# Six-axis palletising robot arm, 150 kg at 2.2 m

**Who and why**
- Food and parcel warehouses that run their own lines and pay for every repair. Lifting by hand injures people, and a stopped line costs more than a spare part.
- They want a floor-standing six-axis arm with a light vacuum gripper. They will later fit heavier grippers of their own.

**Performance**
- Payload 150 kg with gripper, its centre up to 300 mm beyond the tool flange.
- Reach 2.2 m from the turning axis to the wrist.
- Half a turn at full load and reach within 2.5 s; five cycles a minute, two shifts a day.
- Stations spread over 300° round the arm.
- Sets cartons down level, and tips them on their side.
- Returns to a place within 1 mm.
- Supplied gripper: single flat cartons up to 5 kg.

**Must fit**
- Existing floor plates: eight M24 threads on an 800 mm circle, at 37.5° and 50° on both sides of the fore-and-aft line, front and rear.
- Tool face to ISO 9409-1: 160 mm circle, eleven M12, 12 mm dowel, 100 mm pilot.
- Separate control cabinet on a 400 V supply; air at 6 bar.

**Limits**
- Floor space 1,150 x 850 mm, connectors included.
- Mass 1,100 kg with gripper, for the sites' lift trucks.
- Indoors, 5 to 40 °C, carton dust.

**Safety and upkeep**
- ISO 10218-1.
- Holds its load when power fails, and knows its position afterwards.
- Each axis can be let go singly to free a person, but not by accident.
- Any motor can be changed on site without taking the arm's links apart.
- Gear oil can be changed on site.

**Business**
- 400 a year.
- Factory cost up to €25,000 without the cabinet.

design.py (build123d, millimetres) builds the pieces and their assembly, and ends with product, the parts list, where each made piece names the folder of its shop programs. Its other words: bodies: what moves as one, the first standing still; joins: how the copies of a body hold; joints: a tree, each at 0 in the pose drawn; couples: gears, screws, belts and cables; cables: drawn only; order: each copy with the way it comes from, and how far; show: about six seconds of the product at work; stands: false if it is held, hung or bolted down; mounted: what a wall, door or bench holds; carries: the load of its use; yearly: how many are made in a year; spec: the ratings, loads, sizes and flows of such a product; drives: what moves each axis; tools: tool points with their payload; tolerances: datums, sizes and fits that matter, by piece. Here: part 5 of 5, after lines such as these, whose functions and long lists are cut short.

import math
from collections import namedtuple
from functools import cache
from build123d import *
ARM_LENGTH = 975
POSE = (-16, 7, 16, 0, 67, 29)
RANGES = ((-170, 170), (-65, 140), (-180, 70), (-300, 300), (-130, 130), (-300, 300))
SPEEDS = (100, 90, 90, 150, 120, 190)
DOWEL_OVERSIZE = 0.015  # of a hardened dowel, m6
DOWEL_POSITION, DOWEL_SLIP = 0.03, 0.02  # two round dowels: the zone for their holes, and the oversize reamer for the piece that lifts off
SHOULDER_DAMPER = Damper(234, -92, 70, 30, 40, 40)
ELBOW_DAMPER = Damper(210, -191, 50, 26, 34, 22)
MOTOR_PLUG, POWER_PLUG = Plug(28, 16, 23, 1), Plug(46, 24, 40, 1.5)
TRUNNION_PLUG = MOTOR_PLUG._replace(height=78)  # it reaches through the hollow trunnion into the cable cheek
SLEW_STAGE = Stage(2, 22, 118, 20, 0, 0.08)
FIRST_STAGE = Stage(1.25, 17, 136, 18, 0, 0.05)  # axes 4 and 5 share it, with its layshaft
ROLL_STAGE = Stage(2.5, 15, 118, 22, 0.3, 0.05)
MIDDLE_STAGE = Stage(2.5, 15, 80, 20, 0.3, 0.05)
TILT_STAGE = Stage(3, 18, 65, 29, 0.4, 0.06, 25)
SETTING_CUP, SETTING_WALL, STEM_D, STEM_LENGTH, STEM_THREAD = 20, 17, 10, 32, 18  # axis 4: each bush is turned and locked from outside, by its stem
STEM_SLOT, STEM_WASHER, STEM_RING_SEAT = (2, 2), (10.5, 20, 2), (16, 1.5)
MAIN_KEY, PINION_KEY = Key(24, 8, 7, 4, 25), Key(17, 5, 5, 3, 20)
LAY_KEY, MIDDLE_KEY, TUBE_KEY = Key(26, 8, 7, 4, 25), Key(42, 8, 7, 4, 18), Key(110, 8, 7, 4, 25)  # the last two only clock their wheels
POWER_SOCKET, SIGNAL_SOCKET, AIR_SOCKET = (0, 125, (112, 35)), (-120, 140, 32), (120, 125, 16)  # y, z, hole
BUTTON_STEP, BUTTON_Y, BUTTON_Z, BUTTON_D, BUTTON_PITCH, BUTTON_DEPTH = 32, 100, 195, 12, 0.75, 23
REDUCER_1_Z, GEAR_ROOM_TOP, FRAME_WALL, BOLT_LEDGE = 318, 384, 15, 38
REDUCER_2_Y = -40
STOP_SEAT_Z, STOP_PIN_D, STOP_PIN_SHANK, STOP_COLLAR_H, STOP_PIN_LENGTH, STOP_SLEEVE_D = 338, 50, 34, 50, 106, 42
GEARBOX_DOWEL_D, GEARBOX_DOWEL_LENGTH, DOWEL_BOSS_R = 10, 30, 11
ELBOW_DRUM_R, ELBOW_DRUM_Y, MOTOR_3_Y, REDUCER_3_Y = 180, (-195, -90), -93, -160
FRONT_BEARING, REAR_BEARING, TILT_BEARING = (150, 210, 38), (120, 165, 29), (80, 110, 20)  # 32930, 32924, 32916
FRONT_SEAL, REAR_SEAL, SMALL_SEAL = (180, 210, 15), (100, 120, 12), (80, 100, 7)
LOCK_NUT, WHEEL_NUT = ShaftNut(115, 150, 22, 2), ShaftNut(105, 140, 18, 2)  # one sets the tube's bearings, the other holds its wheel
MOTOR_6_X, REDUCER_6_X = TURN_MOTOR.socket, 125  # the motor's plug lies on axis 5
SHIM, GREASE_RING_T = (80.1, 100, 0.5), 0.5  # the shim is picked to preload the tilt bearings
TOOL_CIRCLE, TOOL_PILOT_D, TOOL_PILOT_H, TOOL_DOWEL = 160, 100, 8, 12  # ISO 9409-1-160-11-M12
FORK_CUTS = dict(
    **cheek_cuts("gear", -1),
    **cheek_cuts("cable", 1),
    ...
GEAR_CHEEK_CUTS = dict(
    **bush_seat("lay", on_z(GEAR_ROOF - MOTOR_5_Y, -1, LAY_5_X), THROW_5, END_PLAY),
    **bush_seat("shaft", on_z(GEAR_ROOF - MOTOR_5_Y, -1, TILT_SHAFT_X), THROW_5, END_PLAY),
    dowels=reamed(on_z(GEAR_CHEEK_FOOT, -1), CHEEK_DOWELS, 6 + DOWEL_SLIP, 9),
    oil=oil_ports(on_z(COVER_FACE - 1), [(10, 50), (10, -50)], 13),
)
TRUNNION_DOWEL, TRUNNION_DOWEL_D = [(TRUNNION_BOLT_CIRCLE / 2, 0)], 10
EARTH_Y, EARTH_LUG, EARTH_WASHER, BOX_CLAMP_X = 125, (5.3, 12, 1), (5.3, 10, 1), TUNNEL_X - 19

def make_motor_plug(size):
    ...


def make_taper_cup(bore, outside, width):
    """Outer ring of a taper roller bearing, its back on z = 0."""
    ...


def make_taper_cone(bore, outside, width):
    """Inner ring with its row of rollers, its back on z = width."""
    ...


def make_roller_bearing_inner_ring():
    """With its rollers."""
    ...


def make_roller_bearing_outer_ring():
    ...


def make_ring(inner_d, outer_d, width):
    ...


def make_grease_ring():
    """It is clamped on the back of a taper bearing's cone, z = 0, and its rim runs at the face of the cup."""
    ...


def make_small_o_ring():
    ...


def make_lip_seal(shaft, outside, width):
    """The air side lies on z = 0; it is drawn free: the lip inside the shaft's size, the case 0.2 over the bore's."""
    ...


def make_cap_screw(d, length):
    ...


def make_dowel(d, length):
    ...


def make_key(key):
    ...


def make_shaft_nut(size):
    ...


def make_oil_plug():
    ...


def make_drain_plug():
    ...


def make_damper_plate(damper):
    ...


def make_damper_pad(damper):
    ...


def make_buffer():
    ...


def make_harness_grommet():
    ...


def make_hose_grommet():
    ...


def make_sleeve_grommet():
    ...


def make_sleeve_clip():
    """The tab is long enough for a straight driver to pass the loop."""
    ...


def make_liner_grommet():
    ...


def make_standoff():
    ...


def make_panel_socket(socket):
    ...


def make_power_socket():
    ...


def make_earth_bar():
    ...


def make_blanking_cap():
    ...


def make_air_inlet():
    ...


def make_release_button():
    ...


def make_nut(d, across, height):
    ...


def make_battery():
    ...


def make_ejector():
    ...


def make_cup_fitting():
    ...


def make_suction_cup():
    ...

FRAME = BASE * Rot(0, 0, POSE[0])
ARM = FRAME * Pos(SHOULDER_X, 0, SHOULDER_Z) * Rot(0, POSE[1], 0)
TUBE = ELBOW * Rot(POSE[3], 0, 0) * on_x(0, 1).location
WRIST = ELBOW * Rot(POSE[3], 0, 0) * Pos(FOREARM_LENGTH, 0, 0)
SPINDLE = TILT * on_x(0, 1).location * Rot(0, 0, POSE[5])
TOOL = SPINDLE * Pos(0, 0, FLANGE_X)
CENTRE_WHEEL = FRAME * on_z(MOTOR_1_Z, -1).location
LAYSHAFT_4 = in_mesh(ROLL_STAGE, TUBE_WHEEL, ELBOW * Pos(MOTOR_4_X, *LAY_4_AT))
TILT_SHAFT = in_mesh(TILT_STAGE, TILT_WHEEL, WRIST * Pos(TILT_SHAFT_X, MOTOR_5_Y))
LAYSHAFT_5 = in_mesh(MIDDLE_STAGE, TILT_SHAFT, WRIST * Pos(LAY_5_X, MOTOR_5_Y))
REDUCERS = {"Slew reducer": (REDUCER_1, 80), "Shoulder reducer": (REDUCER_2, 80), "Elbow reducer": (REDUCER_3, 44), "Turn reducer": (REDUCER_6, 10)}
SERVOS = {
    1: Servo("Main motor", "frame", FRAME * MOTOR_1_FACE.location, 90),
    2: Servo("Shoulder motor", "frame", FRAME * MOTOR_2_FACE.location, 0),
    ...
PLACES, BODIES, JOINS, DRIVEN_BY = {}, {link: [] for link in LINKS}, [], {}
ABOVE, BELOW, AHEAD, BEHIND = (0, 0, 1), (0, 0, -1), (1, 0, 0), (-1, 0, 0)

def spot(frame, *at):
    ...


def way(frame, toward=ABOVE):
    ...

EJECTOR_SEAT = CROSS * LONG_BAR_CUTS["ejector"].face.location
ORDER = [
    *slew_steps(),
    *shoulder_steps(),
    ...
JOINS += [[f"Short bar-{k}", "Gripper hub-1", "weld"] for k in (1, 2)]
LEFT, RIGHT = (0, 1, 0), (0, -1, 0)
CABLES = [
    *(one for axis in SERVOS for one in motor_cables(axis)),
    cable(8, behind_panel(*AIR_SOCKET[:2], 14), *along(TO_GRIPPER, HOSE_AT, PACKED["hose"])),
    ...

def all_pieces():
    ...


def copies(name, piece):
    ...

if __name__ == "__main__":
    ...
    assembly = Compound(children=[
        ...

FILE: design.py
        *copies("Rear tube bearing cup", make_taper_cup(*REAR_BEARING)),  # Rear tube bearing cup
        *copies("Rear tube bearing cone", make_taper_cone(*REAR_BEARING)),  # Rear tube bearing cone
        *copies("Tilt bearing cup", make_taper_cup(*TILT_BEARING)),  # Tilt bearing cup
        *copies("Tilt bearing cone", make_taper_cone(*TILT_BEARING)),  # Tilt bearing cone
        *copies("Front tube seal", make_lip_seal(*FRONT_SEAL)),  # Front tube seal
        *copies("Rear tube seal", make_lip_seal(*REAR_SEAL)),  # Rear tube seal
        *copies("Small seal", make_lip_seal(*SMALL_SEAL)),  # Small seal
        *copies("Key 8x7x25", make_key(MAIN_KEY)),  # Key 8x7x25
        *copies("Key 5x5x20", make_key(PINION_KEY)),  # Key 5x5x20
        *copies("Key 8x7x18", make_key(MIDDLE_KEY)),  # Key 8x7x18
        *copies("Nut M5", make_nut(5, 8, 4.7)),  # Nut M5
        *copies("Washer M5", make_ring(*EARTH_WASHER)),  # Washer M5
        *copies("Nut M10", make_nut(STEM_D, 16, 8.4)),  # Nut M10
        *copies("Washer M10", make_ring(*STEM_WASHER)),  # Washer M10
        *copies("Roller bearing inner ring", make_roller_bearing_inner_ring()),  # Roller bearing inner ring
        *copies("Roller bearing outer ring", make_roller_bearing_outer_ring()),  # Roller bearing outer ring
        *copies("Release button", make_release_button()),  # Release button
        *copies("Button nut", make_nut(BUTTON_D, 14, 3)),  # Button nut
        *copies("Lock nut", make_shaft_nut(LOCK_NUT)),  # Lock nut
        *copies("Wheel nut", make_shaft_nut(WHEEL_NUT)),  # Wheel nut
        *copies("Oil plug", make_oil_plug()),  # Oil plug
        *copies("Drain plug", make_drain_plug()),  # Drain plug
        *copies("Small O-ring", make_small_o_ring()),  # Small O-ring
        *copies("Shoulder damper plate", make_damper_plate(SHOULDER_DAMPER)),  # Shoulder damper plate
        *copies("Shoulder damper pad", make_damper_pad(SHOULDER_DAMPER)),  # Shoulder damper pad
        *copies("Elbow damper plate", make_damper_plate(ELBOW_DAMPER)),  # Elbow damper plate
        *copies("Elbow damper pad", make_damper_pad(ELBOW_DAMPER)),  # Elbow damper pad
        *copies("Buffer", make_buffer()),  # Buffer
        *copies("Stop sleeve", make_ring(STOP_PIN_SHANK - 1, STOP_SLEEVE_D, STOP_PIN_LENGTH - STOP_COLLAR_H)),  # Stop sleeve
        *copies("Harness grommet", make_harness_grommet()),  # Harness grommet
        *copies("Hose grommet", make_hose_grommet()),  # Hose grommet
        *copies("Sleeve grommet", make_sleeve_grommet()),  # Sleeve grommet
        *copies("Sleeve clip", make_sleeve_clip()),  # Sleeve clip
        *copies("Liner grommet", make_liner_grommet()),  # Liner grommet
        *copies("Shim", make_ring(*SHIM)),  # Shim
        *copies("Grease ring", make_grease_ring()),  # Grease ring
        *copies("Power plug", make_motor_plug(POWER_PLUG)),  # Power plug
        *copies("Motor plug", make_motor_plug(MOTOR_PLUG)),  # Motor plug
        *copies("Trunnion plug", make_motor_plug(TRUNNION_PLUG)),  # Trunnion plug
        *copies("Power socket", make_power_socket()),  # Power socket
        *copies("Signal socket", make_panel_socket(SIGNAL_SOCKET)),  # Signal socket
        *copies("Air inlet", make_air_inlet()),  # Air inlet
        *copies("Blanking cap", make_blanking_cap()),  # Blanking cap
        *copies("Standoff", make_standoff()),  # Standoff
        *copies("Battery", make_battery()),  # Battery
        *copies("Earth lug", make_ring(*EARTH_LUG)),  # Earth lug
        *copies("Earth bar", make_earth_bar()),  # Earth bar
        *copies("Ejector", make_ejector()),  # Ejector
        *copies("Cup fitting", make_cup_fitting()),  # Cup fitting
        *copies("Suction cup", make_suction_cup()),  # Suction cup
        *copies("Hardened dowel", make_dowel(TRUNNION_DOWEL_D + DOWEL_OVERSIZE, 16)),  # Hardened dowel
        *copies("Cover dowel", make_dowel(GEARBOX_DOWEL_D + DOWEL_OVERSIZE, GEARBOX_DOWEL_LENGTH)),  # Cover dowel
        *copies("Dowel 4x10", make_dowel(4, 10)),  # Dowel 4x10
        *copies("Dowel 4x24", make_dowel(4, 24)),  # Dowel 4x24
        *copies("Dowel 4x40", make_dowel(4, 40)),  # Dowel 4x40
        *copies("Dowel 6x16", make_dowel(6, 16)),  # Dowel 6x16
        *copies("Dowel 8x20", make_dowel(8, 20)),  # Dowel 8x20
        *copies("Dowel 12x20", make_dowel(12, 20)),  # Dowel 12x20
        *copies("Screw M3x6", make_cap_screw(3, 6)),  # Screw M3x6
        *copies("Screw M4x8", make_cap_screw(4, 8)),  # Screw M4x8
        *copies("Screw M4x12", make_cap_screw(4, 12)),  # Screw M4x12
        *copies("Screw M4x30", make_cap_screw(4, 30)),  # Screw M4x30
        *copies("Screw M5x8", make_cap_screw(5, 8)),  # Screw M5x8
        *copies("Screw M5x12", make_cap_screw(5, 12)),  # Screw M5x12
        *copies("Screw M5x20", make_cap_screw(5, 20)),  # Screw M5x20
        *copies("Screw M6x10", make_cap_screw(6, 10)),  # Screw M6x10
        *copies("Screw M6x12", make_cap_screw(6, 12)),  # Screw M6x12
        *copies("Screw M6x16", make_cap_screw(6, 16)),  # Screw M6x16
        *copies("Screw M6x20", make_cap_screw(6, 20)),  # Screw M6x20
        *copies("Screw M6x60", make_cap_screw(6, 60)),  # Screw M6x60
        *copies("Screw M6x80", make_cap_screw(6, 80)),  # Screw M6x80
        *copies("Screw M8x16", make_cap_screw(8, 16)),  # Screw M8x16
        *copies("Screw M8x20", make_cap_screw(8, 20)),  # Screw M8x20
        *copies("Screw M8x30", make_cap_screw(8, 30)),  # Screw M8x30
        *copies("Screw M8x35", make_cap_screw(8, 35)),  # Screw M8x35
        *copies("Screw M8x40", make_cap_screw(8, 40)),  # Screw M8x40
        *copies("Screw M8x60", make_cap_screw(8, 60)),  # Screw M8x60
        *copies("Screw M8x65", make_cap_screw(8, 65)),  # Screw M8x65
        *copies("Screw M10x25", make_cap_screw(10, 25)),  # Screw M10x25
        *copies("Screw M10x30", make_cap_screw(10, 30)),  # Screw M10x30
        *copies("Screw M10x40", make_cap_screw(10, 40)),  # Screw M10x40
        *copies("Screw M10x60", make_cap_screw(10, 60)),  # Screw M10x60
        *copies("Screw M12x30", make_cap_screw(12, 30)),  # Screw M12x30
        *copies("Screw M12x35", make_cap_screw(12, 35)),  # Screw M12x35
        *copies("Screw M12x40", make_cap_screw(12, 40)),  # Screw M12x40
        *copies("Screw M12x45", make_cap_screw(12, 45)),  # Screw M12x45
        *copies("Screw M12x60", make_cap_screw(12, 60)),  # Screw M12x60
        *copies("Screw M16x50", make_cap_screw(16, 50)),  # Screw M16x50
    ])


# ======== Joints, gearing and drives

def hinge(name, on, moves, frame, toward=ABOVE):
    return {"name": name, "type": "hinge", "on": on, "moves": moves, "at": spot(frame), "axis": way(frame, toward)}


AXES = [
    hinge("axis 1", "base", "frame", FRAME * Pos(0, 0, REDUCER_1_Z)),
    hinge("axis 2", "frame", "lower arm", ARM * Pos(0, REDUCER_2_Y), LEFT),
    hinge("axis 3", "lower arm", "elbow", ARM * Pos(0, REDUCER_3_Y, ARM_LENGTH), LEFT),
    hinge("axis 4", "elbow", "wrist", TUBE),
    hinge("axis 5", "wrist", "tilt", WRIST, LEFT),
    hinge("axis 6", "tilt", "tool", SPINDLE * Pos(0, 0, REDUCER_6_X)),
]
SHAFTS = [
    *(hinge(f"rotor {axis}", servo.link, f"rotor {axis}", servo.seat) for axis, servo in SERVOS.items()),
    hinge("centre wheel", "frame", "centre wheel", CENTRE_WHEEL, BELOW),
    hinge("layshaft 4", "elbow", "layshaft 4", LAYSHAFT_4, BELOW),
    hinge("layshaft 5", "wrist", "layshaft 5", LAYSHAFT_5, BELOW),
    hinge("tilt shaft", "wrist", "tilt shaft", TILT_SHAFT, BELOW),
]
# Rated and peak at each axis, N m: the motor's running torque, times the ratio, less the gears' losses.
# Axis 2: 36 x 265 x 0.88, against 7700 of gravity at full reach. Axis 4: 14.3 x 62.9 x 0.96, against 770.
# Axis 5 is rated by the flanks of its last pinion, which bear less than its motor gives: 1340 MPa with a load factor of 1.3, against 1500.
TORQUES = ((3900, 9800), (8300, 13500), (3100, 7800), (860, 1800), (1000, 1800), (410, 1020))


def spur(follows, drive, stage, pinion, wheel):
    return {"follows": follows, "drive": drive, "ratio": -stage.wheel / stage.pinion, "between": [pinion, wheel]}


def reduced(follows, drive, name, sense):
    return {"follows": follows, "drive": drive, "ratio": sense * REDUCERS[name][0].ratio, "between": [f"{name} input-1", f"{name} carrier-1"], "unit": True}


def close_places(holes):
    """The true position of a pair of reamed holes, from the joint face and both of them."""
    bores = [spot(holes.face.location, *p, -holes.depth / 2) for p in holes.points]
    joint = spot(holes.face.location * Pos(2 * holes.d, 0), *holes.points[0])
    return {"general": "ISO 2768-mK", "datums": [joint, *bores], "features": [{"at": at, "size": "H7", "position": DOWEL_POSITION} for at in bores]}


def level_move(seconds, slew, shoulder, elbow, turn, roll=0):
    """A move that ends with the cross level, unless the wrist is rolled."""
    return {"move": {axis["name"]: angle for axis, angle in zip(AXES, (slew, shoulder, elbow, roll, -shoulder - elbow, turn))}, "seconds": seconds}


product = {
    "name": "Six-axis palletising robot, 150 kg, 2.2 m",
    "yearly": 400,
    "pieces": all_pieces(),
    "bodies": BODIES,
    # Screws are set with locking compound, which also seals the threads that open into oil or vacuum; it isn't listed
    # The joints of the gear cover and the gear cheek cover are closed with anaerobic flange sealant; it isn't listed
    # Dowels are m6 in H7; the soft ones are drawn at their plain size
    "joins": JOINS,
    # Both dowels of the gear cheek line up its bearings, so both are round; each piece's pair is reamed in one set-up with its bush seats.
    "tolerances": {"Wrist fork": close_places(FORK_CUTS["dowels"]), "Gear cheek cover": close_places(GEAR_CHEEK_CUTS["dowels"])},
    # The ranges are the bare robot's; with the cross fitted the controller keeps axis 5 inside 105 degrees
    "joints": [axis | {"range": [low - drawn, high - drawn]} for axis, (low, high), drawn in zip(AXES, RANGES, POSE)] + SHAFTS,
    "couples": [
        reduced("centre wheel", "axis 1", "Slew reducer", -1),
        spur("rotor 1", "centre wheel", SLEW_STAGE, "Slew pinion-1", "Centre wheel-1"),
        reduced("rotor 2", "axis 2", "Shoulder reducer", 1),
        reduced("rotor 3", "axis 3", "Elbow reducer", -1),
        spur("layshaft 4", "axis 4", ROLL_STAGE, "Layshaft-2", "Tube wheel-1"),
        spur("rotor 4", "layshaft 4", FIRST_STAGE, "Motor pinion-2", "First wheel-2"),
        spur("tilt shaft", "axis 5", TILT_STAGE, "Tilt shaft-1", "Tilt wheel-1"),
        spur("layshaft 5", "tilt shaft", MIDDLE_STAGE, "Layshaft-1", "Middle wheel-1"),
        spur("rotor 5", "layshaft 5", FIRST_STAGE, "Motor pinion-1", "First wheel-1"),
        reduced("rotor 6", "axis 6", "Turn reducer", -1),
    ],
    "drives": [{"joint": f"axis {axis}", "by": DRIVEN_BY[axis], "rated": rated, "peak": peak, "speed": speed, "brake": True}
               for axis, (rated, peak), speed in zip(SERVOS, TORQUES, SPEEDS)],
    # The payload includes the gripper, and its centre may lie 300 mm beyond the flange
    # The cross itself is for light cartons: four cups of 42 N hold 5.5 kg three times over.
    "tools": [{"on": "Tool flange-1", "at": spot(TOOL), "payload_kg": 150}],
    "carries": [{"on": ["Tool flange-1"], "newtons": 1470}],
    # Supply rails. All come from the controller's cabinet. Its two-channel stop circuit halts the axes by their drives, opens the brake line,
    # and opens the drives' contactors only when the brakes hold (stop category 1).
    #   Six servo drives, 3 x 400 V from a 560 V link: power socket. Each motor's three phases and earth have four poles of their own: 40 A in
    #   modules 1 to 3 for axes 1 to 3, 16 A in modules 4 and 5 for axes 4 to 6. With the brakes' three in module 6, 27 of the 30 poles are taken.
    #   Protective earth: the socket's frame, 10 mm2 to the earth bar, and 4 mm2 from there to the box, its plate, the base and the lower arm;
    #   the other links are earthed through their motors.
    #   Switched brake line 24 V 6 A, and a 24 V rail for the release buttons that only the cabinet's service key turns on: power socket, then the brake board.
    #   Logic rail 24 V 1 A and the serial line: signal socket, then the measuring board; without it the board pulses the resolvers from the 3.6 V battery and counts on.
    # Each axis has three cables to its motor's plug:
    #   motor: its drive; 4 x 4 mm2 for axes 1 to 3 (33, 37 and 22 A peak), 4 x 1.5 mm2 for axes 4 to 6 (15, 7 and 8 A peak);
    #   resolver and thermistor: its differential inputs on the measuring board, 4 pairs whose screens go through the board to the connector plate;
    #   brake: its output on the brake board, 2 x 0.5 mm2, 0.9 A; its release button on the connector plate has a pair to that board.
    # The ejector's two valves and vacuum switch: two 24 V outputs and an input of the cabinet, through the signal socket; air at 6 bar through the inlet.
    "cables": CABLES,
    "order": ORDER,
    "show": [
        level_move(1.0, -50, 0, 0, -50),  # over the infeed
        level_move(0.6, -50, 14, 8, -50),  # down onto a carton
        level_move(0.3, -50, 14, 8, -50),  # the vacuum builds
        level_move(0.6, -50, -5, -10, -50),
        level_move(2.0, 125, 10, -15, 215, 20),  # across to a pallet, turning and banking the carton
        level_move(0.8, 125, 35, -5, 215),  # set it down
        level_move(0.2, 125, 35, -5, 215),  # blow it off
        level_move(0.6, 125, 10, -10, 215),
        level_move(1.5, 0, 0, 0, 0),
    ],
    "stands": False,
    "mounted": ["Base-1"],
    "spec": {
        "grams": 911000,
        "volts": 400,
        "mates": [["Tool flange-1", f"PCD {TOOL_CIRCLE}"]],
        "flows": [{"of": "air", "bar": 0.6, "in": spot(cup, 0, 0, 9), "out": spot(EJECTOR_SEAT, 0, 0, 3), "bore": 3.5} for cup in PLACES["Cup fitting"]],  # 0.6 bar of vacuum
    },
}
